We need a pallet transport robot for warehouses: a low machine that drives under a loaded pallet stand by itself, lifts the stand off its feet and carries it away. Our customers do this with hand trucks today and lose hours on walking. Payload is 1,000 kg, and we expect to build about 300 a year.

The stands are fixed. They have 305 mm clear underneath and 950 mm between the legs, and take 1,200 x 800 and 1,200 x 1,000 pallets. Their feet must come at least 25 mm off the floor, within ten seconds. The load's centre of gravity can sit 1 m above the floor and 50 mm off the middle. Keep the robot under 1.45 m long and 320 kg, and let it turn on the spot inside a 1.5 m circle. Loaded, it should do 1.4 m/s on the level, climb and hold on 5% ramps, and cross 10 mm door sills. It works indoors on dry floors. There are code stickers on the floor and under the stands, so it should find its way by those. The chargers on site are 48 V, and a charge should last an eight-hour shift.

People walk in the same aisles. It has to stop before it reaches anyone, it needs stop buttons, and closing gaps should follow ISO 13854. If it dies under a load, someone must be able to let the load down and push the robot out. One fitter has to reach the electrics and swap the battery without a hoist, wherever the platform has stopped.

**Design reasoning**

**What the stand and the load ask**

The stand leaves 305 mm. I take 275 mm for the lowered height and 60 mm of stroke, so the platform ends at 335 mm and the feet rise 30 mm. The lift carries the payload and about 70 kg of deck, 10.5 kN. On a 5% ramp a 320 kg robot with its load needs 1,320 x 9.81 x 0.05 = 647 N, plus about 195 N of rolling drag at 1.5%. The worst case for tipping is a hard stop with the load high and forward.

**Keeping the driven wheels on the floor**

Two driven wheels at mid-length turn the robot on the spot, with a castor near each corner. On a rigid frame, a dip under a driven wheel takes away its grip. Sprung driven wheels fail on the numbers. A laden stop at 1.2 m/s2 takes 1,260 x 1.2 = 1.5 kN, which at a friction of 0.5 needs 3 kN on the two wheels. Springs that strong would lift the empty robot, 2.55 kN, off its castors.

So each driven wheel shares a rocker with a front castor, and grip grows with the load. The pivot is 215 mm ahead of the wheel axle. Of the payload, 425/640 rests on the two pivots and about half of that on the wheels: 1.6 kN a wheel, about 2.2 kN with the robot's own weight. The rocker swings 2.5 degrees each way, which lets a wheel stand 14 mm off the line of its castors. The crest of a 5% ramp asks 425 x 0.05 / 2 = 11 mm.

The pivot's place is a compromise: further back gives more grip, further forward more stability. Lifted 30 mm, with its centre 1.03 m high and 50 mm forward, the load alone tips about the pivots at 9.81 x (215 - 50) / (1,030 - 100) = 1.74 m/s2. About 200 kg of frame, deck and battery raise that above 2 m/s2.

**Drive units**

A 750 W servo gives 2.39 N m. Through a 20:1 planetary gearbox at 0.9 that is 43 N m, or 430 N at a 100 mm wheel radius. Two wheels give 860 N against the 842 N of the ramp. Peak torque is 110 N m, within the gearbox's 120 N m, and stops the robot at 2,200 / 1,260 = 1.75 m/s2, under the tipping limit. At 3,000 rpm the speed is 1.57 m/s. The 4 N m spring brakes hold 80 N m a wheel, against 32 N m on the ramp.

The gearbox reaches into the wheel, so the wheel's mid-plane lies only about 18 mm outside the middle of its outer taper roller bearing. The wheel is cast iron with an 8 mm TPU tread.

**Lifting a tonne with one screw**

Four jack screws need a belt or shafts to keep them level, across the space that the battery wants. A scissor lies almost flat in this height: at 10 degrees it needs 10.5 / tan 10 = 60 kN.

I use two 40 mm cross shafts with 60 mm cranks that swing 30 degrees each side of level. Their rollers lift four tracks under the deck. A ball screw pulls 70 mm levers on the front shaft, and two tie rods turn the rear shaft with it. The pull is 10.5 x 60/70 = 9 kN through the whole stroke. On the 32 x 5 screw that is 8 N m, or 0.44 N m at the motor behind 20:1; the motor has 1.27 N m. Fourteen turns make the stroke in about six seconds. The drive's current limit holds the deck force to 20 kN, 17 kN on a screw rated 18.8 kN.

Rollers don't keep a deck upright or take braking. Bronze guides with 0.3 mm of play a side do that, on four stands. Inductive switches confirm the ends of travel, and solid stops lie about 2 mm beyond.

**Room for fingers**

Height is shortest between the deck and the fixed hood. Pad and plate take 9 mm and the ribs 25 mm, so the ribs end at 241 mm. ISO 13854 asks 25 mm for a finger. The hood therefore has a gutter at 214 mm under the ribs, where its 2 mm service hatch may also lie. Elsewhere its roof is at 235 mm, 25 mm under the deck's seats. It can't go lower there: the cranks' upper arms reach 230 mm, under a roof whose inside is at 232.1 mm.

**Frame and deck**

At 300 a year, laser-cut S235 plate with tabs in slots, welded in a jig, needs no large tools. Two 8 mm webs stand on a 6 mm base plate. The rocker pins lie outside the webs, so stays carry their load to a 16 mm beam across the frame. The lift drive has to be lowered through that beam, and a ground C45 strut then closes the gap. In a peak stop a pin carries up to 6 kN, about 168 mm outside its web: 1.0 kN m, or 10 kN in the strut. At its counterbores 82 mm2 remain, so about 120 MPa.

The deck is a 6 mm S355 plate on ribs. Seats and strut shoulders are milled after welding, since welding moves them. Spherical plain bearings let the shafts accept what error remains.

**Covers**

The shells and hood are vacuum-formed ABS with about 3 degrees of draft, less on the shell's raised nose. Both ends use the same shell, so one tool makes 600 a year. Wheel arches, hub caps and corner lights need screw wells, ribs and floors, and are injection-moulded. The antennas stand behind the plastic shell, clear of the metal lids.

**Seeing, stopping and power**

A safety laser scanner at each end sees 3 m. A laden stop from full speed takes 1.57² / 2.4 = 1.03 m, plus reaction. Safety edges run round both ends and along the flanks as far as the wheel arches. One code camera looks down and one up. A trip ramps the drives down; then a safety relay cuts their torque, the brakes' supply and two contactors in series.

The battery is 48 V, 40 Ah. Motor and feedback cables hang in free lengths that follow the rockers and the lift drive; the long looms are tied down.

**Assembly, service and rescue**

Switchgear, motor drives and computer go into the welded frame first. The screw unit is built on the bench and lowered in. Rockers, castors and drive units follow, then shafts and linkage, boards and battery, covers and deck. For service, twelve M6 free a 14 kg hatch in the deck and six M4 the hood's hatch. With its strap and leads off, the 22 kg battery lifts straight out, with the deck at any height. The motor drives, computer and converter lie outside the hatches and need the deck and the covers over them off. A key switch releases the wheel brakes or lets the load sink. It works from any 24 V pack on a socket beside it.

**Check against the brief**

The model doesn't yet have the changes called for below: it still lacks the flank scanners, the control's rules for ramps, sills and driving in and out, the lift's interlock with the scanners, its raised lower end and hand drive, and the hatches for the motor drives, computer and converter.

- Payload: the lift is rated 15 kN for 10.5 kN. Deck and frame are to be tested. The deck is made for pallets and stands, not for a tonne on a 400 mm square of its hatch.
- Fit: met, at 275 mm high, 836 mm wide and 1,316 mm long over the safety edges, against 305, 950 and 1,450 mm. The turning circle is 1,332 mm, against 1,500 mm.
- Feet clear: 30 mm, about 28 mm after an estimated 2 mm of sag in the deck. Frame, treads and castors give way a little too; to be tested.
- Lift time: met, about six seconds of the ten.
- Mass: 260 kg is the working figure, and a sum by groups comes nearer 290 kg. Both are under 320 kg; to be weighed.
- Speed: met, 1.57 m/s for 1.4 m/s.
- Ramp: the rated torque covers it with only 2% in hand, on an assumed rolling drag; the peak torque is 2.5 times as high. Climbing and grip are to be tested; a laden stop while reversing needs a friction of about 0.45, and about 0.65 down the ramp. That is over the 0.5 assumed above, so the stop must be gentler there and the scanners' fields checked for it.
- Sills: the swing covers 10 mm. I count on crossing them rolling, not from rest, where two castors need 2 x 2.1 x 30/40 = 3.2 kN against 2.2 kN at peak torque. The control must back off for a run-up; to be tested.
- Stability: met at 50 mm off centre: it tips above 2 m/s2, and a peak stop reaches 1.75 m/s2. The margin shrinks quickly beyond that.
- Eight hours: to be tested. 1.92 kWh allows 240 W on average, and the 24 V electronics can take 113 W of it. Laden travel takes 195 x 1.57 = 306 W more at the wheels, so the buyer must say how much of the shift is driving, and the pack may have to grow.
- Charging: the 48 V pack charges through two contacts at the rear; their fit to the site's chargers is to be tested.
- Code reading: to be tested.
- People: ahead and astern the robot stops in time on the level by calculation, as 3 m less 1.03 m leaves about 1.2 s for reaction. Beside the wheels and the rear flanks the hood blocks both scanners. Only touch guards the flanks, and nothing the wheels: missed there. Before any robot runs among people, each flank needs a safety scanner that sees it from end to end, past the wheel; its place, and a field that leaves out the stand's legs, have to be worked out and proved, and may cost width.
- Stop buttons: met, one at each end, diagonally opposite.
- ISO 13854: the gap for fingers is 25 mm at the controlled lower end, with nothing left for tolerances, and falls to about 23 mm on the hard stop: missed there. The lower end and its stop must rise by 2 mm plus the tolerances. The 100 mm for a hand is missed; the deck closes to 31 mm over the hood's roof and 85 mm over the lids, or 60 mm where its ribs hang over the front lid. Two more gaps are missed even for fingers, since the lift's work closes them to nothing: the 30 mm between deck and stand on the way up, and the 30 mm under the stand's feet on the way down. Before release, the lift drive must run only while the scanners see nobody within arm's reach on any side, and this must be tried under a stand. Beside the stand's legs (950 - 836) / 2 = 57 mm remain, too little for a hand as well, so driving in and out needs the same rule. The rescue key can sink the deck onto the hard stop with its user in reach, and it sets the stand's feet on the floor, so whoever turns it must keep all hands and feet clear.
- Service: met for the battery, boards, fuses, safety relay and contactors. Missed for the motor drives, computer and converter: the deck has to come off, about 50 kg without its hatch and tracks, and that takes a hoist. Before delivery, these units must get hatches of their own, as boards and battery fill the room under the present ones. Ribs now cross most of the units, so one or the other must move, and the deck's stiffness must then be worked out again.
- Rescue: to be tested under load, and on until the robot is pushed out. Once the stand is on its feet, only the deck's 70 kg drive the screw back: 590 N of pull, or about 0.02 N m at the motor. Friction may hold the deck there, pressed against the stand, so the lift needs a hand drive to wind it down.

design.py (build123d, millimetres) builds the pieces and their assembly, and ends with product, the parts list, where each made piece names the folder of its shop programs. Its other words: bodies: what moves as one, the first standing still; joins: how the copies of a body hold; joints: a tree, each at 0 in the pose drawn; stops: copies that meet at the end of a range; loops: pins that close a linkage; couples: gears, screws, belts and cables; rolls: how it runs on the floor; order: each copy with the way it comes from, and how far; show: about six seconds of the product at work; along: threaded on before the wire is fixed; carries: the load of its use; yearly: how many are made in a year; spec: the ratings, loads, sizes and flows of such a product; drives: what moves each axis; tools: tool points with their payload; harnesses: wires and cables with their ends, holds and runs, cut to length. Part 1 of 5:

FILE: design.py
"""Under-ride pallet transport robot for 1,000 kg: two rockers that each carry a drive wheel and a front castor, two rear castors, and a lifting deck. The front is at -x."""

import functools
from math import asin, cos, degrees, radians, sin, tan

from build123d import *


# ---- Outline. An inset is a distance inward from it.
LENGTH, WIDTH, HEIGHT = 1280, 800, 275
END_R, CORNER_R = 700, 130
END_X = END_R - LENGTH / 2  # centre of the front arc
CORNER_Y = WIDTH / 2 - CORNER_R
END_ANGLE = degrees(asin(CORNER_Y / (END_R - CORNER_R)))
CORNER_X = (END_R - CORNER_R) * cos(radians(END_ANGLE)) - END_X
LEAD_IN, PRESS = 0.5, 0.05
CLEARANCE = {3: 3.4, 4: 4.5, 5: 5.5, 6: 6.6, 8: 9, 10: 11}
PITCH = {3: 0.5, 4: 0.7, 5: 0.8, 6: 1, 8: 1.25, 10: 1.5, 12: 1.75}

# ---- Covers
COVER_T, FORM_DRAFT = 3, 3
SHELL_Z, BAND_Z, BAND_OUT, SHOULDER_Z, SHELL_TOP = 61, 89, 3, 164, 178
SHOULDER_IN, RIM_IN, LEDGE_IN, SHELL_BLEND = 3.7, 14, 52, 9
NOSE_TOP, NOSE_Z, NOSE_W, NOSE_TOP_W, NOSE_ROOT_W = 181, 105, 172, 146, 256
WINDOW_W, WINDOW_H, WINDOW_Z, PANE_T, PANE_LAP = 90, 42, 139, 2, 4
MOUTH_W, MOUTH_TOP, TRIM_R = 626, 134, 6.5
VENT_Y, VENT_Z, VENT_L, VENT_H = 318, 145, 42, 5
LIGHT_X, LIGHT_NOTCH, LIGHT_TOP, LIGHT_OUT = 305, 275, 87, 6
MOULD_T, MOULD_FILLET = 2.5, 0.6
LIGHT_ANGLE = degrees(asin(MOUTH_W / 2 / (END_R + LIGHT_OUT)))
LENS_RIB_IN, LENS_SCREW_IN, LENS_IN = 5, 16, 22
LENS_SCREW_ANGLE = 222
PANEL_IN, PANEL_T, PANEL_Z, PANEL_TOP, PANEL_ANGLE = 6, 4, 46, 140, 27.5
PANEL_NOTCH, PANEL_NOTCH_Z = 4.4, 110
PANEL_POSTS = (-25, -12.5, 12.5, 25)  # degrees round the end
STOP_ANGLE, STOP_Z, STOP_HOLE, STOP_HEAD, STOP_RING = 20, 98, 22.3, 32, 50  # IEC 60947-5-1 panel hole
RESET_ANGLE, RELEASE_ANGLE, RESCUE_ANGLE, RESCUE_Z, RESCUE_THREAD = -10, 10, 7.5, 78, 16
COVER_SCREW_IN, COVER_SCREW_X, COVER_SCREW_ANGLE = 40, 289, 16.5
LID_T, LID_IN, LID_LAP = 3, 19, 11
HOOD_Z, HOOD_TOP, HOOD_W, HOOD_EDGE = SHELL_TOP + LID_T + 1.5, 235, 756, 7
HOOD_NOSE, HOOD_SHOULDER, HOOD_TAIL, HOOD_FRONT_R, HOOD_REAR_R = -456, -232, 534, 70, 75
HOOD_T, HOOD_SCREW_X, HOOD_PAD = 2.9, (-292, -170, 165, 490), 30  # the wall that forming leaves of a 4 mm sheet
WELL_X, WELL_W, WELL_NOTCH = (-190, 523), 276, (48, 310)  # the hood's opening over boards, fuses and battery, and its notch for the battery strap
HOOD_HATCH_X, HOOD_HATCH_W, HOOD_HATCH_T, HOOD_STEP_X, HOOD_STEP_ANGLE = (-200, 528), 320, 2, 317, 60
HOOD_HATCH_FRONT_W, HOOD_HATCH_FLARE_X = 306, 380
PORT_D = 60  # the cameras look through these
ARCH_R, ARCH_BORE, ARCH_FACE_R, ARCH_Y, ARCH_H, ARCH_CONE, ARCH_SEAM = 136, 113, 121, 373, 37, 10, 6
ARCH_KNEE, ARCH_SETBACK = 6, 9  # so far below the axle the legs step back to the shell
HOOD_RELIEF = ARCH_BORE + 4
ARCH_STEP, ARCH_BOSS_R, ARCH_BOSSES = 5.5, 121, (5, 30)
CAP_R, CAP_FLAT_R, CAP_H, CAP_PCD = 94, 76, 8, 124
SKIRT_T, SKIRT_Z, SKIRT_TOP, SKIRT_OUT, SKIRT_X = 4, 24, 60, 6, ARCH_R + 1
EDGE_X, EDGE_Z, EDGE_H, EDGE_OUT, EDGE_LEAD_ANGLE = 425, 25, 22, 12, 7
EDGE_LEAD_Z, EDGE_LEAD_D = 39, 15
WING_T, WING_H = 5, 34  # flat switch strips carry each safety edge on along the flanks to the wheel arches

# ---- Deck
DECK_L, DECK_W, DECK_END_R, DECK_CORNER_R, DECK_T, PAD_T = 1210, 790, 800, 130, 6, 3
DECK_Z = HEIGHT - PAD_T - DECK_T
RING_R, RING_W, RING_ARC = 128, 24, 56
GRIP_X, GRIP_L, GRIP_W = -455, 110, 44
RIB_W, RIB_H, RIB_WALL, RIB_R, RIB_X, RIB_Y = 50, 25, 3, 4.5, 370, 275
OUTER_RIB_W = 40
OUTER_RIB_L, CROSS_RIB_L = 2 * RIB_X + RIB_W, 2 * RIB_Y - RIB_W
FINGER_GAP = 25  # ISO 13854: the lowered deck keeps this much to the hood and its hatch, also at its ribs, seats and ledges
GUTTER_Z, GUTTER_W, GUTTER_ROOT, GUTTER_LIP = DECK_Z - RIB_H - FINGER_GAP - HOOD_HATCH_T, RIB_W + 2 * FINGER_GAP, 8, 12
ISLAND_R, BANK_X, NOSE_BANK_R = 40, 180, 40
SEAT_PLATE, SEAT_LAND, HEAD_HOLE, DECK_THREAD, DECK_THREAD_RELIEF = 10, 22, 16, 20, 6
SEAT_HOLE, SEAT_SINK, PILOT_D, PILOT_L, PILOT_PROUD, PILOT_HOLE = 10, 16, 8, 24, 10, 12
EYE_X, EYE_Y, WELD_NUT_PILOT, EYE_COLLAR = 322, 227, 12.5, 26  # weld nuts DIN 929 M10 for eye bolts DIN 580
SEAT_Z = HOOD_TOP + FINGER_GAP
SEAT_T = DECK_Z - SEAT_Z
HATCH_X, HATCH_W, HATCH_R, HATCH_GAP, HATCH_SINK = (-205, 526), 376, 20, 0.5, 13.5  # a flush hatch of 14 kg, lifted by its curved slots
LEDGE_X, LEDGE_Y, LEDGE_L, LEDGE_W, LEDGE_T = (-150, 20, 200, 470), 165, 100, 40, 6
STUB_Y, STUB_W, STUB_SCREWS, HATCH_RIB_T = 140, 30, (149, 177), 8  # the middle of the rear cross rib comes out with the hatch
STUB_L, HATCH_RIB_L = CROSS_RIB_L / 2 - STUB_Y, HATCH_W - 4

# ---- Frame
BASE_Z, BASE_T, WELD_GAP, EDGE_THREAD = 25, 6, 0.2, 12
FLOOR = BASE_Z + BASE_T
WEB_Y, WEB_T, WEB_X, WEB_TOP, WEB_END_TOP, WEB_DIP = 141, 8, 528, 215, 165, 180
WEB_WINDOWS = [(-102, 88, 60, 72), (-130, 174, 160, 40), (0, 100, 86, 100)]  # x, z, length, height; a wheel motor ends in the last
CROSS_T, CROSS_X, CROSS_TOP = 8, (-62, 95), 136
OUTRIGGER_TAB, OUTRIGGER_TOP = 230, ((346, 14), (318, 14), (295, 36), (WEB_Y + WEB_T, 50))  # y, height
STAY_T, STAY_TAB, STAY_LOW, STAY_MID, STAY_PEAK = 10, 210, 32, 46, 119  # heights under the arm, under its hub, and at the lift switches
STAY_COVER_T, STAY_COVER_H = 6, 43
BEAM_X, BEAM_T, BEAM_TOP, BEAM_GAP_Z, STRUT_L, STRUT_H, STRUT_SCREWS = -150, 16, CROSS_TOP - 1, 42, 128, 12, 108
SILL_W, SILL_H = 20, 20
SHELL_STOP_X, SHELL_STOP_L, SHELL_STOP_H, SHELL_STOP_Y = 218, 96, 48, WIDTH / 2 - 5.5
BULKHEAD_T, BULKHEAD_TOP = 6, 165
BULKHEAD_X = (-WEB_X, -352, 235, WEB_X - BULKHEAD_T)
WHEEL_NOTCH_L, WHEEL_NOTCH_Y = 180, 294
CASTOR_X, CASTOR_Y, CASTOR_H, CASTOR_R, CASTOR_TRAIL, CASTOR_WELL = 425, 245, 130, 50, 35, (194, 186)
CASTOR_HOLES, CASTOR_PLATE_T, CASTOR_WASHER_T = (105, 80), 8, 2
SHELF_X, SHELF_L, SHELF_W, SHELF_T = 318, 178, 192, 10
SHELF_TOP = CASTOR_H + SHELF_T
BRACKET_T, BRACKET_W, BRACKET_L, BRACKET_IN = 3, 30, 34, 18
POST_T, POST_W = 5, 20
POST_IN = PANEL_IN + PANEL_T + 0.07
TAB_W, TAB_H, WEB_TABS, WALL_TABS = 12, 5, (-450, -250, 150, 450), (-100, 100)  # tabs locate most plates in slots of the base; a jig holds the others

# ---- Drive wheels
WHEEL_R, WHEEL_W, WHEEL_Y, TREAD_T = 100, 50, 347, 8
CORE_R = WHEEL_R - TREAD_T
HUB_Z, HUB_T, HUB_PAD_R, HUB_PILOT, HUB_PCD = 34, 10, 68, 50, 80
# Each swing arm is a rocker with a drive wheel at one end and a front castor at the other. The frame stands on the two pivots and the rear castors.
# A wheel bears 0.55 kN empty and 2.2 kN laden, a castor 2.1 kN laden. The swing lets a wheel stand 14 above or below the line of its castors; a 5% ramp asks 11.
ARM_Y, ARM_T, ARM_BORE, ARM_RING_R, ARM_SWING = 322, 20, 110, 73, 2.5
CASTOR_SEAT_L, CASTOR_SEAT_Y, CASTOR_SEAT_T = 140, 188, 12
BUFFER_X, BUFFER_D, BUFFER_H, BUFFER_LUG_Z, BUFFER_LUG_L, BUFFER_LUG_T = 120, 25, 20, 112, 42, 20  # one buffer stands under the arm's tail, one hangs over it
BUFFER_Y = ARM_Y + ARM_T / 2
GEAR_D, GEAR_PCD, GEAR_FLANGE_T, GEAR_BACK, GEAR_HUB_D = 100, 128, 12, 64, 40
PIVOT_X, PIVOT_Z, PIVOT_Y, PIVOT_L, PIVOT_D = -215, WHEEL_R, 283, 60, 34
PIN_D, PIN_PLAY, BUSH_D, BUSH_FLANGE = 20, 0.04, 23, 1.5
LUG_T, LUG_R, LUG_FOOT, LUG_Y = 10, 19, 50, (271.1, 344.9)
KEEPER_T, KEEPER_GROOVE, KEEPER_RISE, KEEPER_PITCH, PIN_HEAD = 3, 14, 19, 24, 4
ARM_PIN_L, UNIT_PIN_L, KEEPER_SLOT = 84, 23, KEEPER_T + 0.2
RATIO = 20
WHEEL_SERVO = dict(frame=80, pilot=70, shaft=19, reach=35, pcd=90, bolt=6, stator=85, brake=36, encoder=22)
LIFT_SERVO = dict(frame=60, pilot=50, shaft=14, reach=30, pcd=70, bolt=5, stator=78, brake=32, encoder=20)
SERVO_FLANGE, SERVO_SOCKETS = 8, (30, 56)
MOTOR_Y = ARM_Y - GEAR_BACK

# ---- Lift
STROKE, CRANK_ARM, LEVER_ARM, CRANK_SWING = 60, 60, 70, 30
TRACK_X, TRACK_Y, TRACK_L, TRACK_T, TRACK_BAR, TRACK_SCREWS = 200, 216, 84, 18, 12, 48
SHAFT_D, SHAFT_Z = 40, 145
CRANK_REACH = CRANK_ARM * cos(radians(CRANK_SWING))
SHAFT_X = (-TRACK_X - CRANK_REACH, TRACK_X - CRANK_REACH)
ROLLER_D, ROLLER_Z, STUD_D = 40, SHAFT_Z - STROKE / 2, 18
CRANK_Y, CRANK_T, CRANK_HUB_R, CRANK_LUG, CRANK_LUG_W, CLAMP_X, SLIT = 188, 25, 34, 56, 40, 44, 2
KEY_ANGLE, LEVER_ANGLE = 45 - CRANK_SWING, -135
KEY_W, KEY_H, KEY_SHAFT, KEY_HUB = 12, 8, 5, 3.3  # DIN 6885
HOUSING_PILOT, HOUSING_D, HOUSING_FLANGE, HOUSING_FLANGE_T, HOUSING_PCD, HOUSING_L, HOUSING_BORE = 58, 74, 100, 8, 86, 34, 50
BEARING_D, BEARING_W, BEARING_BALL, BEARING_BALL_W, SHIM_T = 62, 22, 53, 28, 2  # spherical plain bearing GE40, ISO 12240-1
BEARING_SEAT = BEARING_D - 0.02  # M7
TIE_Y, TIE_D, TIE_THREAD, TIE_FLATS, ROD_END_L, ROD_END_GRIP, BALL_W = 176, 14, 28, (12, 20), 50, 18, 16
EYE_D, EYE_W, EYE_HEAD, EYE_BALL, EYE_THREAD_L, EYE_NECK, EYE_FLATS, EYE_HEX = 12, 12, 30, 22.23, 22, 17.5, 19, 6.5  # rod end ISO 12240-4, M12
GUIDE_Z, GUIDE_T, GUIDE_PLAY, GUIDE_FINGER, GUIDE_HOOK, GUIDE_RELIEF, GUIDE_WINDOW = 194, 10, 0.3, 16, 26, 5, (48, 34)
ROLLER_NOTCH_W, ROLLER_NOTCH_DEPTH, ROLLER_NOTCH_R = 30, 3, 5
STAND_X, STAND_Y, STAND_SIZE, STAND_WALL = (-165, 193), 285, (40, 40), 3  # the front stands lie behind the pivots, the rear ones behind the cross shaft's way in
STAND_IN, STAND_OUT = STAND_Y - STAND_SIZE[1] / 2, STAND_Y + STAND_SIZE[1] / 2
CAP_PLATE_X, CAP_PLATE_SIZE, CAP_PLATE_T, GUIDE_SCREWS = 6, (104, 46), 8, 78  # x from its track
STAND_L = GUIDE_Z - CAP_PLATE_T - FLOOR
SCREW_Y, SCREW_D, SCREW_LEAD, SCREW_THREAD, NUT_D, NUT_PCD, NUT_FLANGE_T = 65, 32, 5, 140, 50, 65, 12
NUT_X = SHAFT_X[0] - LEVER_ARM * sin(radians(CRANK_SWING))
SCREW_Z = SHAFT_Z - LEVER_ARM * cos(radians(CRANK_SWING))
NUT_TRAVEL, OVERRUN = 2 * LEVER_ARM * sin(radians(CRANK_SWING)), 2
UNIT_W, UNIT_H, UNIT_BOLTS, UNIT_SINK, UNIT_BORE = 84, 72, (62, 50), (11, 7), 44
TRUNNION_D = PIN_D - PIN_PLAY  # 20 f7, for a wrapped bush to ISO 3547
CARRIER_L, CARRIER_H, TRUNNION_SEAT, TRUNNION_L, TRUNNION_BORE = 40, 66, 14, 40, TRUNNION_D - 0.04
THRUST_L, THRUST_WALL, THRUST_D, THRUST_W, JOURNAL_D = 41, 8, 52, 15, 25  # two 7205 bearings
THRUST_X = NUT_X + NUT_TRAVEL + CARRIER_L / 2 + OVERRUN
BELL_L, BELL_PIN, BELL_SEAT, BELL_BOLTS = 72, 52, 13, (70, 44)
BELL_X = THRUST_X + THRUST_L
UNIT_X = BELL_X + BELL_PIN
LIFT_GEAR_L, LIFT_FLANGE_T = 81, 10
COUPLING_AT, COUPLING_SCREWS, COUPLING_SCREW_R, BELL_BORE = 12, (9, 41), 14, 48  # its clamp screws lie across the hubs and swing 42
CHEEK_T, SIDE_PLAY, WELDED_PLAY = 12, 0.1, 0.4
FORK, CHEEK_Y = (UNIT_W / 2 + BUSH_FLANGE + play for play in (SIDE_PLAY, WELDED_PLAY))  # from the screw to the levers, which are set, and to the cheeks
SWITCH_Z, SWITCH_D, SWITCH_L = (90, 136), 12, 40

# ---- Electrics
BATTERY_X, BATTERY_L, BATTERY_W, BATTERY_H, STRAP_X, STRAP_W, STRAP_T = 381.5, 278, 270, 160, 430, 40, 4
BATTERY_TOP, FOAM_T = FLOOR + BATTERY_H, 4  # the foam is 6 thick when free
STRAP_Z = BATTERY_TOP + FOAM_T
POLE_X, POLE_Y, HANDLE_PITCH = 290, (-90, 60), 210
CHARGE_PORT_Y, CHARGE_RECESS = -85, (55, 36, 32)  # in the pack's top rear edge, so that it is unplugged from above
TRAY_X, TRAY_L, TRAY_W, TRAY_T, TRAY_R, TRAY_SCREW_Y = -35, 306, 276, 5, 8, 120
TRAY_TOP, TRAY_NOTCH = CROSS_TOP + TRAY_T, (70, 28)
BRIDGE_Z, BRIDGE_L, BRIDGE_W, BRIDGE_LEG, BRIDGE_BOLTS, BRIDGE_BOLT_Z = 172, 120, 190, 28, 150, 154
PILLAR_H, BOARD_T, BOARD_MARGIN = 10, 1.6, 5
BOARD_Z = TRAY_TOP + PILLAR_H
CONTROL_AT, CONTROL_SIZE = (-112, 35), (140, 130)
POWER_AT, POWER_SIZE = (72, 0), (84, 160)
CONVERTER_AT, CONVERTER_SIZE, CONVERTER_HOLES = (-440, -105), (110, 56, 39), 124
RELAY_AT, RAIL_L, RAIL_HOLES = (-125, -88), 80, 66
IMU_AT, IMU_HOLES = (-20, -75), 50
CAMERA_W, CAMERA_H, CAMERA_HOLES = 36, 38, 50
DRIVE_X, DRIVE_HOLES, DRIVE_L, DRIVE_W, DRIVE_H = 410, 136, 120, 68, 38
LIFT_DRIVE_AT, RESISTOR_Y = (-262, -85), 316
ANTENNA_X, ANTENNA_Y, ANTENNA_Z, ANTENNA_D, ANTENNA_H, ANTENNA_STUD, ANTENNA_OUT = -430, 384, 108, 10, 52, 8, 25  # just behind the plastic shell, outside lid and arm
COMPUTER_AT, COMPUTER_SIZE, COMPUTER_HOLES = (-440, 28), (140, 170, 52), (120, 184)
SOUNDER_AT, SOUNDER_HOLES = (-590, 0), 56
EAR_T = 3  # mounting flanges of the bought units
SWITCHGEAR_Y, SWITCHGEAR_Z, SWITCHGEAR_HOLES, STUD_OUT, STUD_PITCH, STUD_H = (-102, -45, 5), 125, 30, 20, 24, 70
LINK_T, LINK_W = 2, 16
STUD_WASHER_T, STUD_SPRING_T, STUD_NUT_H, BOOT_L = 1.6, 1.2, 5.2, 22
SCANNER_X, SCANNER_D, SCANNER_TOP, SCANNER_BODY, SCANNER_COLLAR, SCANNER_HOLES = 569, 52, 218, (80, 80, 58), 72, (44, 60)
SCANNER_NOTCH = SCANNER_COLLAR / 2 + 2
SENSOR_Z, SENSOR_W, SENSOR_LEG, SENSOR_BOLTS, SENSOR_BOLT_Z = 115, 100, 30, 80, 97
VIEWER_X, VIEWER_L = 620, 20
CHARGE_X, CHARGE_L, CHARGE_W, CHARGE_TOP, CHARGE_BOLTS = 609, 25, 140, 90, 124
SLEEVE_D, CONTACT_WASHER_T = 8, 1.2
CONTACT_Y, CONTACT_Z, CONTACT_L, CONTACT_H, CONTACT_T, CONTACT_HOLES, CONTACT_SINK = 30, 76, 48, 20, 6, 24, 11.2

ON = (Align.CENTER, Align.CENTER, Align.MIN)
UNDER = (Align.CENTER, Align.CENTER, Align.MAX)
SIDES = (-1, 1)  # left, right
CORNERS = [(end, side) for end in SIDES for side in SIDES]


# ---- Shared geometry


def polar(r, angle, centre=(0, 0)):
    return centre[0] + r * cos(radians(angle)), centre[1] + r * sin(radians(angle))


def grid(length, width, centre=(0, 0)):
    """The corners of a hole pattern; two holes if one of its sizes is 0."""
    return sorted({(centre[0] + i * length / 2, centre[1] + j * width / 2) for i, j in CORNERS})


def lengthwise(xs, width, r):
    """A rounded rectangle on the centre line, from one x to the other."""
    with BuildSketch(mode=Mode.PRIVATE) as outline:
        with Locations((sum(xs) / 2, 0)):
            RectangleRounded(xs[1] - xs[0], width, r)
    return outline.sketch


def facing(point, z_dir, x_dir=None):
    return Plane(origin=point, x_dir=x_dir, z_dir=z_dir).location


def on_end(inset, angle, z):
    """On the front arc, so many degrees toward the left side: local z points out, local y up."""
    return facing((*polar(END_R - inset, 180 + angle, (END_X, 0)), z), (*polar(1, 180 + angle), 0), (*polar(1, 270 + angle), 0))


def outward(side, x, y, z):
    return facing((x, side * y, z), (0, side, 0), (1, 0, 0))


def upright(side, x, y, z, thickness):
    """A plate that stands along the robot, from y outward: local y points up."""
    return Location((x, y + thickness if side > 0 else -y, z), (90, 0, 0))


def across(x, y=0, z=0):
    """Local z points to the rear, local y up."""
    return facing((x, y, z), (1, 0, 0), (0, 1, 0))


def rim(inset, x):
    """The outline round the front, from -x on the left side to -x on the right."""
    r, y = CORNER_R - inset, WIDTH / 2 - inset
    px, py = polar(END_R - inset, 180 - END_ANGLE, (END_X, 0))
    with BuildLine(mode=Mode.PRIVATE) as line:
        Line((-x, -y), (-CORNER_X, -y))
        RadiusArc((-CORNER_X, -y), (px, -py), r)
        RadiusArc((px, -py), (px, py), END_R - inset)
        RadiusArc((px, py), (-CORNER_X, y), r)
        Line((-CORNER_X, y), (-x, y))
    return line.wire()


def plan(inset):
    half = rim(inset, 0)
    with BuildSketch() as outline:
        with BuildLine():
            add(half)
            mirror(about=Plane.YZ)
        make_face()
    return outline.sketch


def light_line(x, angle):
    """The outline round the front left corner."""
    tangent = polar(END_R, 180 + END_ANGLE, (END_X, 0))
    with BuildLine(mode=Mode.PRIVATE) as line:
        Line((-x, -WIDTH / 2), (-CORNER_X, -WIDTH / 2))
        RadiusArc((-CORNER_X, -WIDTH / 2), tangent, CORNER_R)
        RadiusArc(tangent, polar(END_R, 180 + angle, (END_X, 0)), END_R)
    return line.wire()


def rim_plane(x):
    """Sections that run along the outline are drawn here, as (inset, z)."""
    return Plane((-x, -WIDTH / 2, 0), (0, 1, 0), (1, 0, 0))


def angle_section(flat, leg, t, r):
    """Sheet bent at an inside radius r: flat along +x, leg along +z, the outer corner at the origin."""
    with BuildSketch(Plane.XZ) as section:
        Polygon((0, 0), (flat, 0), (flat, t), (t, t), (t, leg), (0, leg), align=None)
        fillet(section.vertices().sort_by_distance((t, t, 0))[0], r)
        fillet(section.vertices().sort_by_distance((0, 0, 0))[0], r + t)
    return section.sketch


def half_section(*points):
    """The section of a round piece, as (radius, z)."""
    with BuildSketch(Plane.XZ) as section:
        Polygon(*points, align=None)
    return section.sketch


def arm_outline(r0, r1, length, angle):
    """Two circles and their tangents."""
    lean = 90 - degrees(asin((r0 - r1) / length))
    tip = polar(length, angle)
    with BuildSketch() as outline:
        Polygon(polar(r0, angle - lean), polar(r1, angle - lean, tip), polar(r1, angle + lean, tip), polar(r0, angle + lean), align=None)
        Circle(r0)
        with Locations(tip):
            Circle(r1)
    return outline.sketch


def mouths(part, d):
    """The round edges of that diameter, from the lowest up."""
    return part.edges().filter_by(GeomType.CIRCLE).filter_by(lambda e: abs(e.radius - d / 2) < 0.001).sort_by(Axis.Z)


COVER_BRACKETS = [facing((-COVER_SCREW_X, s * (WIDTH / 2 - BRACKET_IN), SHELL_TOP - COVER_T), (0, 0, -1), (0, -s, 0)) for s in SIDES]
COVER_BRACKETS += [facing(on_end(BRACKET_IN, s * COVER_SCREW_ANGLE, SHELL_TOP - COVER_T).position, (0, 0, -1), (*polar(1, s * COVER_SCREW_ANGLE), 0)) for s in SIDES]
ANTENNA_POSTS = [facing((ANTENNA_X, s * (ANTENNA_Y - ANTENNA_OUT), ANTENNA_Z), (0, 0, -1), (0, s, 0)) for s in SIDES]
COVER_SCREWS = [tuple((at * Pos(COVER_SCREW_IN - BRACKET_IN, 0)).position)[:2] for at in COVER_BRACKETS]
LENS_SCREWS = [(-LIGHT_X - 25, LENS_SCREW_IN - WIDTH / 2), polar(CORNER_R - LENS_SCREW_IN, LENS_SCREW_ANGLE, (-CORNER_X, -CORNER_Y))]
ALL_LENS_SCREWS = [(-e * x, -s * y) for e, s in CORNERS for x, y in LENS_SCREWS]
HOOD_SEATS = [(x, HOOD_TOP if x < HOOD_STEP_X else GUTTER_Z) for x in HOOD_SCREW_X]
HOOD_SCREWS = [(x, s * (WEB_Y + WEB_T / 2), z) for x, z in HOOD_SEATS for s in SIDES]  # all but the first pair hold the hood's hatch too
LEDGE_SCREW_Y = (LEDGE_Y + HATCH_W / 2) / 2
HATCH_SCREWS = [(x, s * LEDGE_SCREW_Y) for x in LEDGE_X for s in SIDES] + [(RIB_X, s * y) for y in STUB_SCREWS for s in SIDES]
SEAT_Y = TRACK_Y + TRACK_T / 2
SEAT_W = CROSS_RIB_L / 2 - SEAT_Y + SEAT_LAND / 2
SEAT_HOLES = grid(TRACK_SCREWS, 0)
DECK_SCREWS = [(e * TRACK_X + x, s * SEAT_Y) for e, s in CORNERS for x, _ in SEAT_HOLES]
PILOTS = grid(2 * TRACK_X, 2 * SEAT_Y)
EYES = grid(2 * EYE_X, 2 * EYE_Y)
STANDS = [(x, s * STAND_Y) for x in STAND_X for s in SIDES]
STAND_CAPS = grid(2 * TRACK_X, 2 * STAND_Y, (CAP_PLATE_X, 0))
STAY_BOX_X, STAY_BOX_W = (PIVOT_X + BEAM_X) / 2, BEAM_X - PIVOT_X - STAY_T
BUFFERS = grid(0, 2 * BUFFER_Y, (BUFFER_X, 0))
TRAY_SCREWS = [(x + CROSS_T / 2, s * TRAY_SCREW_Y) for x in CROSS_X for s in SIDES]
CONTROL_HOLES, POWER_HOLES = (grid(length - 2 * BOARD_MARGIN, width - 2 * BOARD_MARGIN) for length, width in (CONTROL_SIZE, POWER_SIZE))
POWER_HOLES += grid(POWER_SIZE[0] - 2 * BOARD_MARGIN, 0)
BOARD_SCREWS = [(at[0] + x, at[1] + y) for at, holes in ((CONTROL_AT, CONTROL_HOLES), (POWER_AT, POWER_HOLES)) for x, y in holes]
KEEPER_HOLES = grid(KEEPER_PITCH, 0, (0, KEEPER_RISE))
FLOOR_UNIT_SCREWS = grid(DRIVE_HOLES, 0, LIFT_DRIVE_AT) + grid(*COMPUTER_HOLES, COMPUTER_AT) + grid(CONVERTER_HOLES, 0, CONVERTER_AT) + grid(0, SOUNDER_HOLES, SOUNDER_AT)
TAB_SLOTS = [  # place and plate thickness
    *[(Pos(x, s * (WEB_Y + WEB_T / 2)), WEB_T) for x in WEB_TABS for s in SIDES],
    *[(Location((x + t / 2, y), 90), t) for xs, t in ((CROSS_X, CROSS_T), (BULKHEAD_X, BULKHEAD_T), ([BEAM_X - BEAM_T / 2], BEAM_T)) for x in xs for y in WALL_TABS],
    *[(Location((CROSS_X[1] + CROSS_T / 2, s * OUTRIGGER_TAB), 90), CROSS_T) for s in SIDES],
    *[(Location((x, s * STAY_TAB), 90), STAY_T) for x in (PIVOT_X, BEAM_X) for s in SIDES],
    *[(Pos(UNIT_X, SCREW_Y + s * (CHEEK_Y + CHEEK_T / 2)), CHEEK_T) for s in SIDES],
    *[(Rot(0, 0, turn) * Pos(0, 0, -at.position.Z) * at * Location((POST_T / 2, 0, 0), (180, 0, 90)), POST_T) for turn, posts in ((0, COVER_BRACKETS + ANTENNA_POSTS), (180, COVER_BRACKETS)) for at in posts],
    *[(Pos(*p), POST_T) for p in grid(2 * ARCH_BOSS_R, 2 * ARCH_Y - POST_T)],
    *[(Location(polar(e * (END_R - POST_IN - POST_T / 2), a, (-e * END_X, 0)), 90 + a), POST_T) for e in SIDES for a in PANEL_POSTS],
]
CAMERA_EARS = [polar(CAMERA_HOLES / 2, a) for a in (65, 245, 115, 295)]
CAMERA_SCREWS = CAMERA_EARS[:2]  # the cameras stand back to back, each on one diagonal


# ---- Covers


def shell_section(wall):
    with BuildSketch() as section:
        Polygon((-BAND_OUT - 3.5, 20), (-BAND_OUT, BAND_Z), (0, BAND_Z + 5), (SHOULDER_IN, SHOULDER_Z), (RIM_IN, SHELL_TOP), (LEDGE_IN + 18, SHELL_TOP), (LEDGE_IN + 18, 20), align=None)
        fillet([v for v in section.vertices() if v.X < LEDGE_IN and v.Y > NOSE_Z], SHELL_BLEND)
        fillet([v for v in section.vertices() if SHELL_Z < v.Y < NOSE_Z], 2 * COVER_T)
        if wall:
            offset(amount=-wall, kind=Kind.INTERSECTION)
    return section.sketch


def nose(wall):
    """The raised middle of the shell's end, which holds the window."""
    root, top = NOSE_W / 2 + 4 - wall, NOSE_TOP_W / 2 - wall
    with BuildPart() as boss:
        with BuildSketch(Plane.XZ.shift_origin((-LENGTH / 2, 0, 0))) as section:
            Polygon((0.5, 70), (2.2, NOSE_TOP), (LID_IN, NOSE_TOP), (2 * LID_IN, NOSE_TOP - 12), (2 * LID_IN, 70), align=None)
            fillet(section.vertices().group_by(Axis.Y)[-1], 2 * COVER_T)
            if wall:
                offset(amount=-wall, kind=Kind.INTERSECTION)
        revolve(axis=Axis((END_X, 0, 0), (0, 0, 1)))
        with BuildSketch(Plane.YZ):
            Polygon((-root, NOSE_Z - 5), (root, NOSE_Z - 5), (top, NOSE_TOP + 5), (-top, NOSE_TOP + 5), align=None)
        extrude(amount=-LENGTH, mode=Mode.INTERSECT)
        cheeks = boss.faces().filter_by(GeomType.PLANE).filter_by(lambda f: abs(f.normal_at().Y) > 0.9)
        fillet([e for f in cheeks for e in f.edges() if e.center().Z > NOSE_Z and e != f.edges().sort_by(Axis.X)[-1]], 5 - wall)
    return boss.part


def shell_body(wall, x=WHEEL_R):
    section, path, boss = rim_plane(x) * shell_section(wall), rim(0, x), nose(wall)
    with BuildPart() as body:
        sweep(section, path)
        add(boss)
    return body.part


def shell_mouth():
    """What is trimmed from the shell's end, as (y, z): the opening for the end panel, and the window."""
    with BuildSketch() as mouth:
        half = [(MOUTH_W / 2, SHELL_Z - 15), (MOUTH_W / 2, MOUTH_TOP), (NOSE_ROOT_W / 2, MOUTH_TOP), (NOSE_W / 2, NOSE_Z)]
        Polygon(*half, *[(-y, z) for y, z in reversed(half)], align=None)
        fillet(mouth.vertices(), 10)
        with Locations((0, WINDOW_Z)):
            RectangleRounded(WINDOW_W, WINDOW_H, TRIM_R)
    return mouth.sketch


def shell_vents():
    """A slit over each corner of the end panel, as (y, z)."""
    with BuildSketch() as vents:
        with Locations(*grid(2 * VENT_Y, 0, (0, VENT_Z))):
            SlotOverall(VENT_L, VENT_H)
    return vents.sketch


def shell_side_cuts():
    """What is trimmed from the shell's sides, as (x, z): the wheel arch and the notch for the light."""
    with BuildSketch() as cuts:
        with Locations((0, WHEEL_R)):
            Circle(ARCH_R + 0.5)
        Rectangle(2 * ARCH_R + 1, 2 * WHEEL_R)
        with Locations((-WHEEL_R + 10, SHELL_Z - 10)):
            Rectangle(WHEEL_R, SHELL_TOP - SHELL_Z + 20, align=(Align.MAX, Align.MIN), mode=Mode.INTERSECT)
        with Locations((-LIGHT_X, LIGHT_TOP)):
            RectangleRounded(LIGHT_NOTCH, LIGHT_TOP - SHELL_Z + 8, TRIM_R, align=Align.MAX)
    return cuts.sketch


def make_shell():
    outside, inside, opening, mouth, side_cuts = shell_body(0), shell_body(COVER_T), plan(LEDGE_IN), shell_mouth() + shell_vents(), shell_side_cuts()
    with BuildPart() as shell:
        add(outside)
        add(inside, mode=Mode.SUBTRACT)
        extrude(opening, HEIGHT, dir=(0, 0, 1), mode=Mode.SUBTRACT)
        Box(2 * LENGTH, 2 * WIDTH, SHELL_Z, align=ON, mode=Mode.SUBTRACT)
        extrude(Plane.XZ * side_cuts, WIDTH, both=True, mode=Mode.SUBTRACT)
        extrude(Plane.YZ * mouth, LENGTH, dir=(-1, 0, 0), mode=Mode.SUBTRACT)
        with BuildSketch(Plane.XY.offset(SHOULDER_Z)):
            with Locations((-SCANNER_X, 0)):
                Circle(SCANNER_NOTCH)
            with Locations(*COVER_SCREWS):
                Circle(CLEARANCE[6] / 2)
        extrude(amount=20, mode=Mode.SUBTRACT)
    return shell.part


def hood_plan(inset):
    with BuildSketch() as outline:
        Polygon((HOOD_NOSE, 0), (HOOD_SHOULDER, -HOOD_W / 2), (HOOD_TAIL, -HOOD_W / 2), (HOOD_TAIL, HOOD_W / 2), (HOOD_SHOULDER, HOOD_W / 2), align=None)
        fillet(outline.vertices().group_by(Axis.X)[-1], HOOD_REAR_R)
        fillet([v for v in outline.vertices() if v.X < 0], HOOD_FRONT_R)
        if inset:
            offset(amount=-inset)
    return outline.sketch


def gutter_plan():
    """The gutter runs under the deck's ribs, round an island and behind the nose, and opens over both flanks and the tail"""
    x, y, wide, gate = RIB_X + GUTTER_W / 2, RIB_Y + GUTTER_W / 2, HOOD_W / 2 + GUTTER_W / 2, HOOD_HATCH_W / 2 + 2 * GUTTER_ROOT
    half = [(HOOD_TAIL + GUTTER_W / 2, gate), (x, gate), (x, y), (-BANK_X, y), (-BANK_X, wide), (-WEB_X, wide)]
    with BuildSketch() as outline:
        Polygon(*half, *[(x, -y) for x, y in reversed(half)], align=None)
        fillet(outline.vertices(), FINGER_GAP)
        RectangleRounded(2 * RIB_X - GUTTER_W, 2 * RIB_Y - GUTTER_W, ISLAND_R, mode=Mode.SUBTRACT)
        with Locations((-x - NOSE_BANK_R, 0)):
            Circle(NOSE_BANK_R, mode=Mode.SUBTRACT)
    return outline.face()


def hood_roof(wall):
    """All that lies under the roof and its gutter."""
    floor, depth, gutter = GUTTER_Z - wall, HOOD_TOP - GUTTER_Z, gutter_plan()
    with BuildPart() as roof:
        Box(LENGTH, LENGTH, floor + depth, align=ON)
        for wire, way, mode in ((gutter.outer_wire(), 1, Mode.SUBTRACT), *[(wire, -1, Mode.ADD) for wire in gutter.inner_wires()]):
            loft([Pos(0, 0, floor + rise) * Face(wire.offset_2d(way * (wall + (rise + HOOD_T + 1 - wall) * tan(radians(FORM_DRAFT))))) for rise in (0, depth)], ruled=True, mode=mode)
        for z, r in ((floor + depth, GUTTER_LIP - wall), (floor, GUTTER_ROOT + wall)):
            fillet([e for e in roof.edges() if abs(e.center().Z - z) < 0.01 and e.length < LENGTH - 1], r)
    return roof.part


def hood_body(wall, below=0):
    outline, roof = Pos(0, 0, HOOD_Z - below) * hood_plan(wall - below * tan(radians(FORM_DRAFT))), hood_roof(wall)
    with BuildPart() as body:
        extrude(outline, DECK_Z - HOOD_Z + below, taper=FORM_DRAFT)
        add(roof, mode=Mode.INTERSECT)
        walls = body.faces().filter_by(lambda f: f.bounding_box().min.Z < HOOD_Z + 1)
        fillet([e for e in walls.edges() if e in (body.faces() - walls).edges()], HOOD_EDGE - wall)
    return body.part


def hood_openings():
    with BuildSketch() as openings:
        with GridLocations(2 * TRACK_X, 2 * TRACK_Y + TRACK_T, 2, 2):
            RectangleRounded(TRACK_L + 8, TRACK_T + 8, TRIM_R)
    return openings.sketch


def hood_well():
    with BuildSketch() as well:
        add(lengthwise(WELL_X, WELL_W, TRIM_R))
        with Locations((STRAP_X, 0)):
            RectangleRounded(*WELL_NOTCH, TRIM_R)
    return well.sketch


def make_hood():
    outside, inside, openings = hood_body(0), hood_body(HOOD_T, 1), hood_openings() + hood_well()
    with BuildPart() as hood:
        add(outside)
        add(inside, mode=Mode.SUBTRACT)
        extrude(openings, HEIGHT, mode=Mode.SUBTRACT)
        with Locations(*HOOD_SCREWS):
            Hole(CLEARANCE[4] / 2)
        with Locations(*[outward(s, 0, WHEEL_Y, WHEEL_R) for s in SIDES]):
            Cylinder(HOOD_RELIEF, WHEEL_W, align=ON, mode=Mode.SUBTRACT)
    return hood.part


def hood_hatch_outline(gain=0):
    """Narrow beside the deck's ledges, to keep the finger gap, and wide over the notch for the battery strap. Unfolded, the tail lies further back by gain"""
    (front, rear), narrow, wide = HOOD_HATCH_X, HOOD_HATCH_FRONT_W / 2, HOOD_HATCH_W / 2
    flare = HOOD_HATCH_FLARE_X + gain
    half = [(rear + gain, wide), (flare + wide - narrow, wide), (flare, narrow), (front, narrow)]
    with BuildSketch() as outline:
        Polygon(*half, *[(x, -y) for x, y in reversed(half)], align=None)
        fillet(outline.vertices(), TRIM_R)
    return outline.sketch


def make_hood_hatch():  # lies on the island and steps down into the gutter
    t, (front, rear) = HOOD_HATCH_T, HOOD_HATCH_X
    foot, mitre = HOOD_STEP_X + (HOOD_TOP - GUTTER_Z) / tan(radians(HOOD_STEP_ANGLE)), t * tan(radians(HOOD_STEP_ANGLE / 2))
    under, over = ([(HOOD_STEP_X + dx, HOOD_TOP + dz), (foot + dx, GUTTER_Z + dz)] for dx, dz in ((0, 0), (mitre, t)))
    outline = hood_hatch_outline()
    with BuildPart() as hatch:
        with BuildSketch(Plane.XZ) as section:
            Polygon((front, HOOD_TOP), *under, (rear, GUTTER_Z), (rear, GUTTER_Z + t), *reversed(over), (front, HOOD_TOP + t), align=None)
            for corner, r in zip(under + over, (t, 2 * t, 2 * t, t)):
                fillet(section.vertices().sort_by_distance(corner)[0], r)
        extrude(amount=HOOD_HATCH_W, both=True)
        extrude(outline, HEIGHT, mode=Mode.INTERSECT)
        Hole(PORT_D / 2)
        with Locations(*HOOD_SCREWS[2:]):
            Hole(CLEARANCE[5] / 2)
    return hatch.part


def make_port_glass():
    with BuildPart() as glass:
        Cylinder(PORT_D / 2 + 8, PANE_T, align=ON)
    return glass.part


def lid(hood, reach, screws):
    """Flat cover between the shell's rim and the hood."""
    outline = plan(LID_IN)
    with BuildPart() as plate:
        with BuildSketch():
            add(outline)
            with Locations((-reach, 0)):
                Rectangle(LENGTH, WIDTH, align=(Align.MAX, Align.CENTER), mode=Mode.INTERSECT)
            add(hood, mode=Mode.SUBTRACT)
            with Locations((-LENGTH / 2, 0)):
                RectangleRounded(60, NOSE_TOP_W + 8, 4, mode=Mode.SUBTRACT)
            with Locations((-SCANNER_X - 20, 0)):
                SlotCenterToCenter(40, SCANNER_COLLAR + 2, mode=Mode.SUBTRACT)
            with Locations(*screws):
                Circle(CLEARANCE[5] / 2, mode=Mode.SUBTRACT)
        extrude(amount=LID_T)
    return plate.part


def make_front_lid():
    return lid(hood_plan(LID_LAP), TRACK_X, COVER_SCREWS)


def make_rear_lid():
    return lid(Rot(0, 0, 180) * hood_plan(LID_LAP), HOOD_TAIL - 24, COVER_SCREWS[2:])


def end_band(inset, t, z0, z1, angle):
    """Part of a ring on the front arc, reaching so many degrees to each side."""
    with BuildPart() as band:
        with BuildSketch(Plane((END_X, 0, 0), (*polar(1, 180 - angle), 0), (*polar(1, 90 - angle), 0))):
            with Locations((END_R - inset - t, z0)):
                Rectangle(t, z1 - z0, align=Align.MIN)
        revolve(axis=Axis((END_X, 0, 0), (0, 0, 1)), revolution_arc=2 * angle)
    return band.part


PANEL_BANDS = [(PANEL_Z, PANEL_TOP, LIGHT_ANGLE - 0.15), (LIGHT_TOP + 1, PANEL_TOP, PANEL_ANGLE)]
CHARGE_ANGLE = degrees(asin((CHARGE_W / 2 + 1) / (END_R - PANEL_IN - PANEL_T)))
PANEL_HOLES = [(a, STOP_Z, CLEARANCE[4]) for a in PANEL_POSTS] + [(STOP_ANGLE, STOP_Z, STOP_HOLE)]
REAR_HOLES = [(a, STOP_Z, STOP_HOLE) for a in (-STOP_ANGLE, RESET_ANGLE, RELEASE_ANGLE)] + [(RESCUE_ANGLE, RESCUE_Z, RESCUE_THREAD + 0.3)]  # isolator, reset, release switch and rescue socket
PANEL_NOTCHES = [(PANEL_NOTCH_Z, PANEL_TOP, PANEL_NOTCH)]
REAR_NOTCHES = [(PANEL_Z, CHARGE_TOP + 1, CHARGE_ANGLE)]


def end_panel(holes, notches):
    bands = [end_band(PANEL_IN, PANEL_T, *band) for band in PANEL_BANDS]
    cuts = [end_band(0, 5 * PANEL_T, *notch) for notch in notches]
    with BuildPart() as panel:
        add(bands)
        add(cuts, mode=Mode.SUBTRACT)
        for angle, z, d in holes:
            with Locations(on_end(PANEL_IN, angle, z)):
                Hole(d / 2, 2 * PANEL_T)
    return panel.part


def make_front_panel():
    return end_panel(PANEL_HOLES, PANEL_NOTCHES)


def make_rear_panel():
    return end_panel(PANEL_HOLES + REAR_HOLES, PANEL_NOTCHES + REAR_NOTCHES)


PANE_IN, PANE_LEAN = 4.6, 0.88
PANE_Z = [WINDOW_Z + s * (WINDOW_H / 2 + PANE_LAP) for s in SIDES]
PANE_ANGLE = degrees(asin((WINDOW_W / 2 + PANE_LAP) / END_R))


def make_pane():
    return end_band(PANE_IN, PANE_T, *PANE_Z, PANE_ANGLE)


@functools.cache
def make_left_lens():
    """Corner light: a curved face, a floor, and a rib that carries the LED strip."""
    path, top, face = light_line(LIGHT_X + 0.5, LIGHT_ANGLE), LIGHT_TOP - 0.5, -LIGHT_OUT
    deck = SHELL_Z + MOULD_T
    with BuildPart() as lens:
        with BuildSketch(rim_plane(LIGHT_X + 0.5)) as section:
            Polygon((face, SHELL_Z), (LENS_IN, SHELL_Z), (LENS_IN, deck), (LENS_RIB_IN + 2, deck), (LENS_RIB_IN + 1.7, top - 6), (LENS_RIB_IN + 0.3, top - 6), (LENS_RIB_IN, deck),
                    (face + 3.6, deck), (face + 3.2, top), (face + 0.6, top), align=None)
            fillet([v for v in section.vertices() if abs(v.Y - deck) < 0.01 and v.X < LENS_SCREW_IN], MOULD_FILLET)
        sweep(path=path)
        with BuildSketch(Plane.XZ):
            with Locations((-LIGHT_X - 0.5, top + 0.1)):
                RectangleRounded(LENGTH / 2, top, TRIM_R, align=Align.MAX)
        extrude(amount=WIDTH, mode=Mode.INTERSECT)
        with Locations(*[(x, y, deck) for x, y in LENS_SCREWS]):
            Hole(CLEARANCE[4] / 2)
    return lens.part


def make_right_lens():
    left = make_left_lens()
    with BuildPart() as lens:
        mirror(left, about=Plane.XZ)
    return lens.part


ARCH_LEG = WHEEL_R - FLOOR - 0.5


def arch_body(points):
    """A section (radius, z) led up the leg and round to the crown."""
    section = half_section(*points)
    with BuildPart() as body:
        revolve(section, Axis.Z, 90)
        extrude(section, ARCH_LEG, dir=(0, -1, 0))
        split(bisect_by=Plane.YZ.offset(ARCH_SEAM / 2))
    return body.part


ARCH_OUTSIDE = [(ARCH_BORE, 0), (ARCH_BORE + 0.7, ARCH_H - 1), (ARCH_BORE + 1.7, ARCH_H), (ARCH_FACE_R, ARCH_H), (ARCH_R - 0.5, ARCH_H - ARCH_CONE), (ARCH_R, ARCH_STEP)]
ARCH_INSIDE = [(ARCH_R - MOULD_T, ARCH_STEP), (ARCH_R - 3, ARCH_H - ARCH_CONE - 1.4), (ARCH_FACE_R - 0.7, ARCH_H - MOULD_T), (ARCH_BORE + 3.2, ARCH_H - MOULD_T), (ARCH_BORE + MOULD_T, 0)]

def arch_setback(wall):
    """What the step takes off the leg, grown by a wall."""
    knee, face = wall - ARCH_KNEE, ARCH_H - ARCH_SETBACK - wall
    with BuildPart() as step:
        with BuildSketch(Plane.YZ):
            Polygon((-WHEEL_R, face), (knee - 4, face), (knee + 4, face + 2 * ARCH_SETBACK), (-WHEEL_R, face + 2 * ARCH_SETBACK), align=None)
        extrude(amount=2 * ARCH_R)
    return step.part


@functools.cache
def make_arch_half_a():
    room, step, under_step = arch_body(ARCH_OUTSIDE + [(ARCH_R, 0)]), arch_setback(0), arch_setback(MOULD_T)
    hollow = arch_body([*ARCH_INSIDE, (ARCH_R + 1, 0), (ARCH_R + 1, ARCH_STEP)])
    with BuildPart() as wall:
        add(room)
        add([hollow - under_step, step], mode=Mode.SUBTRACT)
    wells = [polar(ARCH_BOSS_R, a) for a in ARCH_BOSSES]  # for its screws
    with BuildPart() as arch:
        with Locations(*wells):
            Cone(6, 6.6, ARCH_H, align=ON)
        add(Pos(0, 0, -1) * room, mode=Mode.INTERSECT)
        add(wall.part)
        with Locations(*wells):
            Hole(CLEARANCE[4] / 2)
            with Locations((0, 0, MOULD_T)):
                Cone(4.1, 4.7, ARCH_H, align=ON, mode=Mode.SUBTRACT)
        fillet(mouths(arch, 8.2), MOULD_FILLET)
    return arch.part


def make_arch_half_b():
    first = make_arch_half_a()
    with BuildPart() as arch:
        mirror(first, about=Plane.YZ)
    return arch.part


CAP_WELL = WHEEL_W - HUB_Z - HUB_T
CAP_OUTSIDE = [(CAP_R, 0), (CAP_R - 0.04, 2), (CAP_FLAT_R, CAP_H), (0, CAP_H)]


def make_hub_cap():
    section = half_section(*CAP_OUTSIDE, (0, CAP_H - MOULD_T), (CAP_FLAT_R - 0.4, CAP_H - MOULD_T), (CAP_R - 3.1, 0.5), (CAP_R - 3, 0))
    with BuildPart() as cap:
        revolve(section, Axis.Z)
        with Locations((0, 0, -CAP_WELL)), PolarLocations(CAP_PCD / 2, 3, 30):  # screw wells
            Cone(6, 6.3, CAP_WELL + CAP_H - 1, align=ON)
            fillet(cap.edges(Select.NEW), MOULD_FILLET)
            Hole(CLEARANCE[4] / 2)
            with Locations((0, 0, MOULD_T)):
                Cone(4.1, 4.4, CAP_WELL + CAP_H - MOULD_T, align=ON, mode=Mode.SUBTRACT)
        fillet(mouths(cap, 8.2), MOULD_FILLET)
    return cap.part


# ---- Deck


def deck_outline(eye_hole):
    opening = lengthwise(HATCH_X, HATCH_W, HATCH_R)
    with BuildSketch() as outline:
        Rectangle(LENGTH, DECK_W)
        for end in SIDES:
            with Locations((end * (DECK_END_R - DECK_L / 2), 0)):
                Circle(DECK_END_R, mode=Mode.INTERSECT)
        fillet([v for v in outline.vertices() if abs(v.Y) > DECK_W / 2 - 1], DECK_CORNER_R)
        add(opening, mode=Mode.SUBTRACT)
        with Locations((GRIP_X, 0)):
            SlotOverall(GRIP_L, GRIP_W, mode=Mode.SUBTRACT)
        with Locations(*DECK_SCREWS):
            Circle(HEAD_HOLE / 2, mode=Mode.SUBTRACT)
        with Locations(*EYES):  # for hoisting the deck or the whole robot
            Circle(eye_hole / 2, mode=Mode.SUBTRACT)
    return outline.sketch


def hatch_outline():
    opening = lengthwise(HATCH_X, HATCH_W, HATCH_R)
    with BuildSketch() as outline:
        add(opening)
        offset(amount=-HATCH_GAP)
        Circle(PORT_D / 2, mode=Mode.SUBTRACT)
        for quarter in range(4):
            SlotArc(CenterArc((0, 0), RING_R, 45 + 90 * quarter - RING_ARC / 2, RING_ARC), RING_W, mode=Mode.SUBTRACT)
    return outline.sketch


def make_deck_plate():
    with BuildPart() as plate:
        extrude(deck_outline(WELD_NUT_PILOT + WELD_GAP), DECK_T)
        with Locations(*PILOTS):  # room for the tips of the tracks' pilot pins, under the pad
            Hole(PILOT_HOLE / 2)
    return plate.part


def make_deck_pad():
    with BuildPart() as pad:
        extrude(deck_outline(EYE_COLLAR), PAD_T)
    return pad.part


def make_deck_hatch():
    with BuildPart() as hatch:
        extrude(hatch_outline(), DECK_T)
        with Locations((0, 0, DECK_T)), Locations(*HATCH_SCREWS):  # ISO 10642
            CounterSinkHole(CLEARANCE[6] / 2, HATCH_SINK / 2, counter_sink_angle=90)
    return hatch.part


def make_hatch_pad():
    with BuildPart() as pad:
        extrude(hatch_outline(), PAD_T)
        with Locations(*HATCH_SCREWS):
            Hole(HEAD_HOLE / 2)
    return pad.part


LEDGE_HOLE = (0, LEDGE_SCREW_Y - LEDGE_Y - LEDGE_W / 2, LEDGE_T / 2)
STUB_HOLES = [(y - STUB_Y - STUB_L / 2, 0, RIB_H / 2) for y in STUB_SCREWS]


def make_hatch_ledge():
    with BuildPart() as ledge:
        Box(LEDGE_L, LEDGE_W, LEDGE_T)
        with Locations(LEDGE_HOLE):
            Hole(3)
    return ledge.part


def make_rib_stub():  # reaches in between the hatch's ribs; its two screws pass the bending on
    with BuildPart() as stub:
        Box(STUB_L, STUB_W, RIB_H)
        with Locations(*STUB_HOLES):
            Hole(3, EDGE_THREAD)
    return stub.part


def make_hatch_rib():
    with BuildPart() as rib:
        Box(HATCH_RIB_L, HATCH_RIB_T, RIB_H)
    return rib.part


def box_tube(width, height, wall, length):
    with BuildPart() as tube:
        with BuildSketch(Plane.YZ):
            RectangleRounded(width, height, RIB_R)
            RectangleRounded(width - 2 * wall, height - 2 * wall, RIB_R - wall, mode=Mode.SUBTRACT)
        extrude(amount=length / 2, both=True)
    return tube.part


def make_outer_rib():  # solid bar, since the cross ribs twist its ends
    with BuildPart() as rib:
        Box(OUTER_RIB_L, OUTER_RIB_W, RIB_H)
    return rib.part


def make_cross_rib():
    return box_tube(RIB_W, RIB_H, RIB_WALL, CROSS_RIB_L)


def make_deck_seat():  # the lands of all four are milled to one plane in the welded deck
    with BuildPart() as seat:
        with Locations((0, -SEAT_LAND / 2, SEAT_T)):
            Box(TRACK_L, SEAT_W, SEAT_PLATE, align=(Align.CENTER, Align.MIN, Align.MAX))
        Box(TRACK_L, SEAT_LAND, SEAT_PLATE, align=UNDER, mode=Mode.SUBTRACT)
        with Locations(*SEAT_HOLES):
            Hole(SEAT_HOLE / 2)
        with Locations(Rot(180, 0, 0)):  # finds the track's pilot pin
            CounterSinkHole(SEAT_HOLE / 2, SEAT_SINK / 2, counter_sink_angle=90)
    return seat.part


# ---- Frame


def tabs(places, foot):
    with BuildSketch() as outline:
        with Locations(*[(x, foot) for x in places]):
            Rectangle(TAB_W, TAB_H, align=(Align.CENTER, Align.MAX))
    return outline.sketch


BASE_THREADS = {4: ALL_LENS_SCREWS + FLOOR_UNIT_SCREWS, 5: grid(0, CHARGE_BOLTS, (CHARGE_X + CHARGE_L / 2, 0)), 6: BUFFERS}


def make_base_plate():
    outline = plan(SKIRT_T - SKIRT_OUT + WELD_GAP)
    with BuildPart() as plate:
        with BuildSketch():
            add(outline)
            with GridLocations(0, WIDTH, 1, 2):
                RectangleRounded(WHEEL_NOTCH_L, WIDTH - 2 * WHEEL_NOTCH_Y, 12, mode=Mode.SUBTRACT)
            with GridLocations(2 * CASTOR_X, 2 * CASTOR_Y, 2, 2):
                SlotOverall(*CASTOR_WELL, mode=Mode.SUBTRACT)
            with Locations(*STANDS, *grid(0, 2 * STAY_TAB, (STAY_BOX_X, 0))):  # vent and drain the tubes and the stays' boxes
                Circle(BASE_T, mode=Mode.SUBTRACT)
            Circle(PORT_D / 2, mode=Mode.SUBTRACT)
            with Locations((BATTERY_X, 0)):
                RectangleRounded(BATTERY_L - 70, BATTERY_W - 70, 30, mode=Mode.SUBTRACT)
            for at, thickness in TAB_SLOTS:
                with Locations(at):
                    Rectangle(TAB_W + WELD_GAP, thickness + WELD_GAP, mode=Mode.SUBTRACT)
        extrude(amount=BASE_T)
        for d, places in BASE_THREADS.items():
            with Locations(*places):
                Hole(d / 2)
    return plate.part
